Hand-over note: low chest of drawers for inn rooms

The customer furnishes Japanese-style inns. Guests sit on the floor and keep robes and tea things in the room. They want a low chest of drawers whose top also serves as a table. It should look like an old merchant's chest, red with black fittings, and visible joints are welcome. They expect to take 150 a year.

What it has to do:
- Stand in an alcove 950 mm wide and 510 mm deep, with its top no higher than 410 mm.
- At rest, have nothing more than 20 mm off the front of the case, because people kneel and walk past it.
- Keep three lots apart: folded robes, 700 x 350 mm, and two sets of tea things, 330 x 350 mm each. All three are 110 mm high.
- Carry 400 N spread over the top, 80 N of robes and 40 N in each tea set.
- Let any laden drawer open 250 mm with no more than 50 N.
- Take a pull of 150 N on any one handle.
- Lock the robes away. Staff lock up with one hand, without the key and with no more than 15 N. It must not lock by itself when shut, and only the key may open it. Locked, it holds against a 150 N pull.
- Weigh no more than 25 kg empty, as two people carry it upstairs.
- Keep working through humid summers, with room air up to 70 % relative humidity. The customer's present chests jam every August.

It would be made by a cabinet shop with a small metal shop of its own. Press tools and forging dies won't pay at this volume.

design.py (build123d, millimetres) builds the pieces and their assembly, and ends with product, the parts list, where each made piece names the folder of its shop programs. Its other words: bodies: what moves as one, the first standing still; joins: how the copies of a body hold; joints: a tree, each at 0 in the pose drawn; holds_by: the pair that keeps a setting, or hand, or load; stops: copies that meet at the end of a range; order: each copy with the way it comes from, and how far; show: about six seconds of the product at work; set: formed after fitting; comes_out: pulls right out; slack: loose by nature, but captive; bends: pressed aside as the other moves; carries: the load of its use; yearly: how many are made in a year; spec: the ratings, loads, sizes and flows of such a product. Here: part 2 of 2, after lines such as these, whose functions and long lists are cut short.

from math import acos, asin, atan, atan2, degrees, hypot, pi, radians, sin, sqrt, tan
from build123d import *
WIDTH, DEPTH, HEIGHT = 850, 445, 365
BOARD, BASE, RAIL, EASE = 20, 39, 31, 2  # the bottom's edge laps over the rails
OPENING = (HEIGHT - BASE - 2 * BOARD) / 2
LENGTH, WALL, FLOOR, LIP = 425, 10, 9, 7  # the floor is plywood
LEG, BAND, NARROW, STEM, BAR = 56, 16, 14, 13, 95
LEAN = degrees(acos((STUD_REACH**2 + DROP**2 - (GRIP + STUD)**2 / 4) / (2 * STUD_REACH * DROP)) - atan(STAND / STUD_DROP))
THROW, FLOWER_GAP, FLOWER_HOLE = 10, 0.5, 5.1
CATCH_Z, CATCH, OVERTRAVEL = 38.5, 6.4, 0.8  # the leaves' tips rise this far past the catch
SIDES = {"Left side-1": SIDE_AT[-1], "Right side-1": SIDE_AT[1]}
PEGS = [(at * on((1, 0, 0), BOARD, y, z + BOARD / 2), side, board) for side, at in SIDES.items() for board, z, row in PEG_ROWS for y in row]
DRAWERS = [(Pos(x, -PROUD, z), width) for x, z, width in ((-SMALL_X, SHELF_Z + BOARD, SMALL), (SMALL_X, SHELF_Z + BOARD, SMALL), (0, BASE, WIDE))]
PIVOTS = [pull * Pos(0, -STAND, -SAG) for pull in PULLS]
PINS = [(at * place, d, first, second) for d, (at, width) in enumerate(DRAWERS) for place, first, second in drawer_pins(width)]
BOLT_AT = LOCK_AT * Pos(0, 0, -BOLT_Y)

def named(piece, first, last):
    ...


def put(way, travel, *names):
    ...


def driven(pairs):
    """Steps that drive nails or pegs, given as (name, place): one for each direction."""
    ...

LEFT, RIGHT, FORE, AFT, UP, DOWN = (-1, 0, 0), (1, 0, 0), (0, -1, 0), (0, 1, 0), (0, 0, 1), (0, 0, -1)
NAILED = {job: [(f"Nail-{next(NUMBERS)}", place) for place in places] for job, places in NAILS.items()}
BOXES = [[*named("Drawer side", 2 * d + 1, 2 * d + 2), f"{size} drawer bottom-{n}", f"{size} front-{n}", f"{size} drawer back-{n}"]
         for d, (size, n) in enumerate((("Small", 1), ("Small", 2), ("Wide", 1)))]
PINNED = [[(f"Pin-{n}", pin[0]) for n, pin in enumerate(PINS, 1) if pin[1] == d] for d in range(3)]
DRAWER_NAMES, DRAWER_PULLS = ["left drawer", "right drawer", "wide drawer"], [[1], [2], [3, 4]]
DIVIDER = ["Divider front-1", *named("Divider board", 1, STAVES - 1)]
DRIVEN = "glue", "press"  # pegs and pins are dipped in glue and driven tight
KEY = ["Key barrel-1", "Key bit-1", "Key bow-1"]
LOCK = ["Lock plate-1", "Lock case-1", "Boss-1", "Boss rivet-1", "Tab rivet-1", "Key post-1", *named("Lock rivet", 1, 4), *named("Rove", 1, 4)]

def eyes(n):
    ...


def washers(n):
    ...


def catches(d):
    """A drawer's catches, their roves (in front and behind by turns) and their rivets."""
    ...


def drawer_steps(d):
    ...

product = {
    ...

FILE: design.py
    "bodies": {
        "case": ["Bottom-1"],
        **{name: BOXES[d] + [pin for pin, _ in PINNED[d]] + [c for n in DRAWER_PULLS[d] for c in (f"Backplate-{n}", f"Striker stud-{n}", *eyes(n), *washers(n))]
           + [nail for n in DRAWER_PULLS[d] for nail, _ in NAILED[f"backplate {n}"]] + [KEY, [], LOCK][d] + sum(catches(d), []) for d, name in enumerate(DRAWER_NAMES)},
        **{f"bail {n}": [f"Bail-{n}"] for n in range(1, 5)},
        "bolt": ["Bolt-1", "Button-1", "Flower-1", *named("Spring leaf", 1, 2), *named("Leaf rivet", 1, 2)]},

    "joins": [
        *[[side, board, "glue"] for side in SIDES for board in ("Top-1", "Shelf-1", "Bottom-1", "Front rail-1", "Rear rail-1", "Back-1")],
        *[[a, b, "glue"] for a, b in (("Front rail-1", "Bottom-1"), ("Rear rail-1", "Bottom-1"), *zip(DIVIDER, DIVIDER[1:]),
                                      ("Back-1", "Top-1"), ("Back-1", "Shelf-1"), ("Back-1", "Rear rail-1"))],
        *[[stave, board, "glue"] for stave in DIVIDER for board in ("Top-1", "Shelf-1")],
        *[[stop, board, "glue"] for stop, board in zip(named("Drawer stop", 1, 6), ["Top-1"] * 4 + ["Shelf-1"] * 2)],
        *[[f"Peg-{n}", board, how] for n, (_, *boards) in enumerate(PEGS, 1) for board in boards for how in DRIVEN],
        *[[box[a], box[b], "glue"] for box in BOXES for a, b in ((0, 3), (1, 3), (0, 4), (1, 4), (2, 0), (2, 1), (2, 3), (2, 4))],
        *[[f"Pin-{n}", BOXES[d][board], how] for n, (_, d, *boards) in enumerate(PINS, 1) for board in boards for how in DRIVEN],
        *[[eye, under, "stake"] for d in range(3) for n in DRAWER_PULLS[d] for eye, washer in zip(eyes(n), washers(n))
          for under in (washer, BOXES[d][3])],
        *[[rivet, leaf, "stake"] for rivet in named("Leaf rivet", 1, 2) for leaf in named("Spring leaf", 1, 2)],
        ["Key post-1", "Lock case-1", "stake"], ["Button-1", "Bolt-1", "stake"],
        ["Flower-1", "Button-1", "solder"], ["Key bit-1", "Key barrel-1", "solder"], ["Key bow-1", "Key barrel-1", "solder"],  # silver-brazed by torch
        ["Key barrel-1", "Small drawer bottom-1", "rests"]],
    "joints": [
        *[{"name": name, "type": "slide", "on": "case", "moves": name, "at": at.position, "axis": FORE, "range": [0, LENGTH], "comes_out": True}
          for name, (at, _) in zip(DRAWER_NAMES, DRAWERS)],  # they come out only with their catches level, as drawn
        *[{"name": f"bail {n}", "type": "hinge", "on": DRAWER_NAMES[d], "moves": f"bail {n}", "at": PIVOTS[n - 1].position, "axis": LEFT,
           "range": [0, int(180 - LEAN)], "slack": True, "holds_by": "hand"} for d in range(3) for n in DRAWER_PULLS[d]],
        {"name": "bolt", "type": "slide", "on": "wide drawer", "moves": "bolt", "at": (BOLT_AT * Pos(0, CATCH_Z)).position, "axis": UP,
         "range": [0, THROW], "holds_by": ["Spring leaf-1", "Lock case-1"]}],  # once up, it comes down only with the key
    "stops": [
        *[{"joint": name, "at": 0, "between": [BOXES[d][3], f"Drawer stop-{2 * d + 1}"]} for d, name in enumerate(DRAWER_NAMES)],
        *[{"joint": f"bail {n}", "at": 0, "between": [f"Bail-{n}", f"Striker stud-{n}"]} for n in range(1, 5)],
        *[{"joint": "bolt", "at": at, "between": ["Button-1", "Lock plate-1"]} for at in (0, THROW)]],
    "bends": [[leaf, "Lock case-1"] for leaf in named("Spring leaf", 1, 2)],
    "order": [
        {"group": "shelf", "steps": [{"put": ["Shelf-1"]}, put(DOWN, 15, "Strike-1", *named("Drawer stop", 5, 6)), *driven(NAILED["strike"])]},
        {"group": "divider", "steps": [{"put": DIVIDER[:1]}, *[put(AFT, 10, stave) for stave in DIVIDER[1:]]]},
        {"group": "top", "steps": [{"put": ["Top-1"]}, put(DOWN, 15, *named("Drawer stop", 1, 4))]},
        {"put": ["Bottom-1"]}, put(FORE, 30, "Front rail-1"), put(AFT, 30, "Rear rail-1"),
        put(LEFT, 30, "Left side-1"), put(RIGHT, 30, "@shelf"), put(RIGHT, 30, "Right side-1"),
        put(UP, OPENING + 2 * BOARD, "@divider"), put(UP, 30, "@top"),
        *driven((f"Peg-{n}", peg[0]) for n, peg in enumerate(PEGS, 1)), put(AFT, 20, "Back-1"), *driven(NAILED["back"]),
        put(UP, LEG + 5, *named("Corner cap", 1, 4), "Top strap-1", "Rear strip-1"),
        put(FORE, 25, "Middle strap-1", "Side strap-1", "Side strap-2", "Left base corner-1", "Right base corner-1"),
        put(AFT, 25, "Left base corner-2", "Right base corner-2"), *driven(NAILED["caps"] + NAILED["straps"]),
        *drawer_steps(0), *drawer_steps(1), *drawer_steps(2)],
    "show": [
        {"move": {"bail 3": 85, "bail 4": 85}, "seconds": 0.5},
        {"move": {"wide drawer": 280, "bail 1": 85}, "seconds": 1.3},
        {"move": {"left drawer": 200}, "seconds": 1},
        {"move": {"wide drawer": 0, "bail 2": 85}, "seconds": 1.2},
        {"move": {"left drawer": 0, "right drawer": 160, "bail 3": 0, "bail 4": 0}, "seconds": 1},
        {"move": {"right drawer": 0, "bail 1": 0}, "seconds": 0.8},
        {"move": {"bail 2": 0, "bolt": THROW}, "seconds": 0.7}],
    "carries": [{"on": ["Top-1"], "newtons": 500}, {"on": ["Wide drawer bottom-1"], "newtons": 100},
                {"on": ["Small drawer bottom-1"], "newtons": 50}, {"on": ["Small drawer bottom-2"], "newtons": 50}],
    "spec": {"size": [WIDTH, None, HEIGHT], "loads": [{"on": "Bail-1", "newtons": 200, "way": FORE}, {"joint": "bolt", "newtons": 100},
                                                     {"on": "Strike-1", "newtons": 200, "way": FORE}]},  # a bail, a thumb, the locked drawer
}
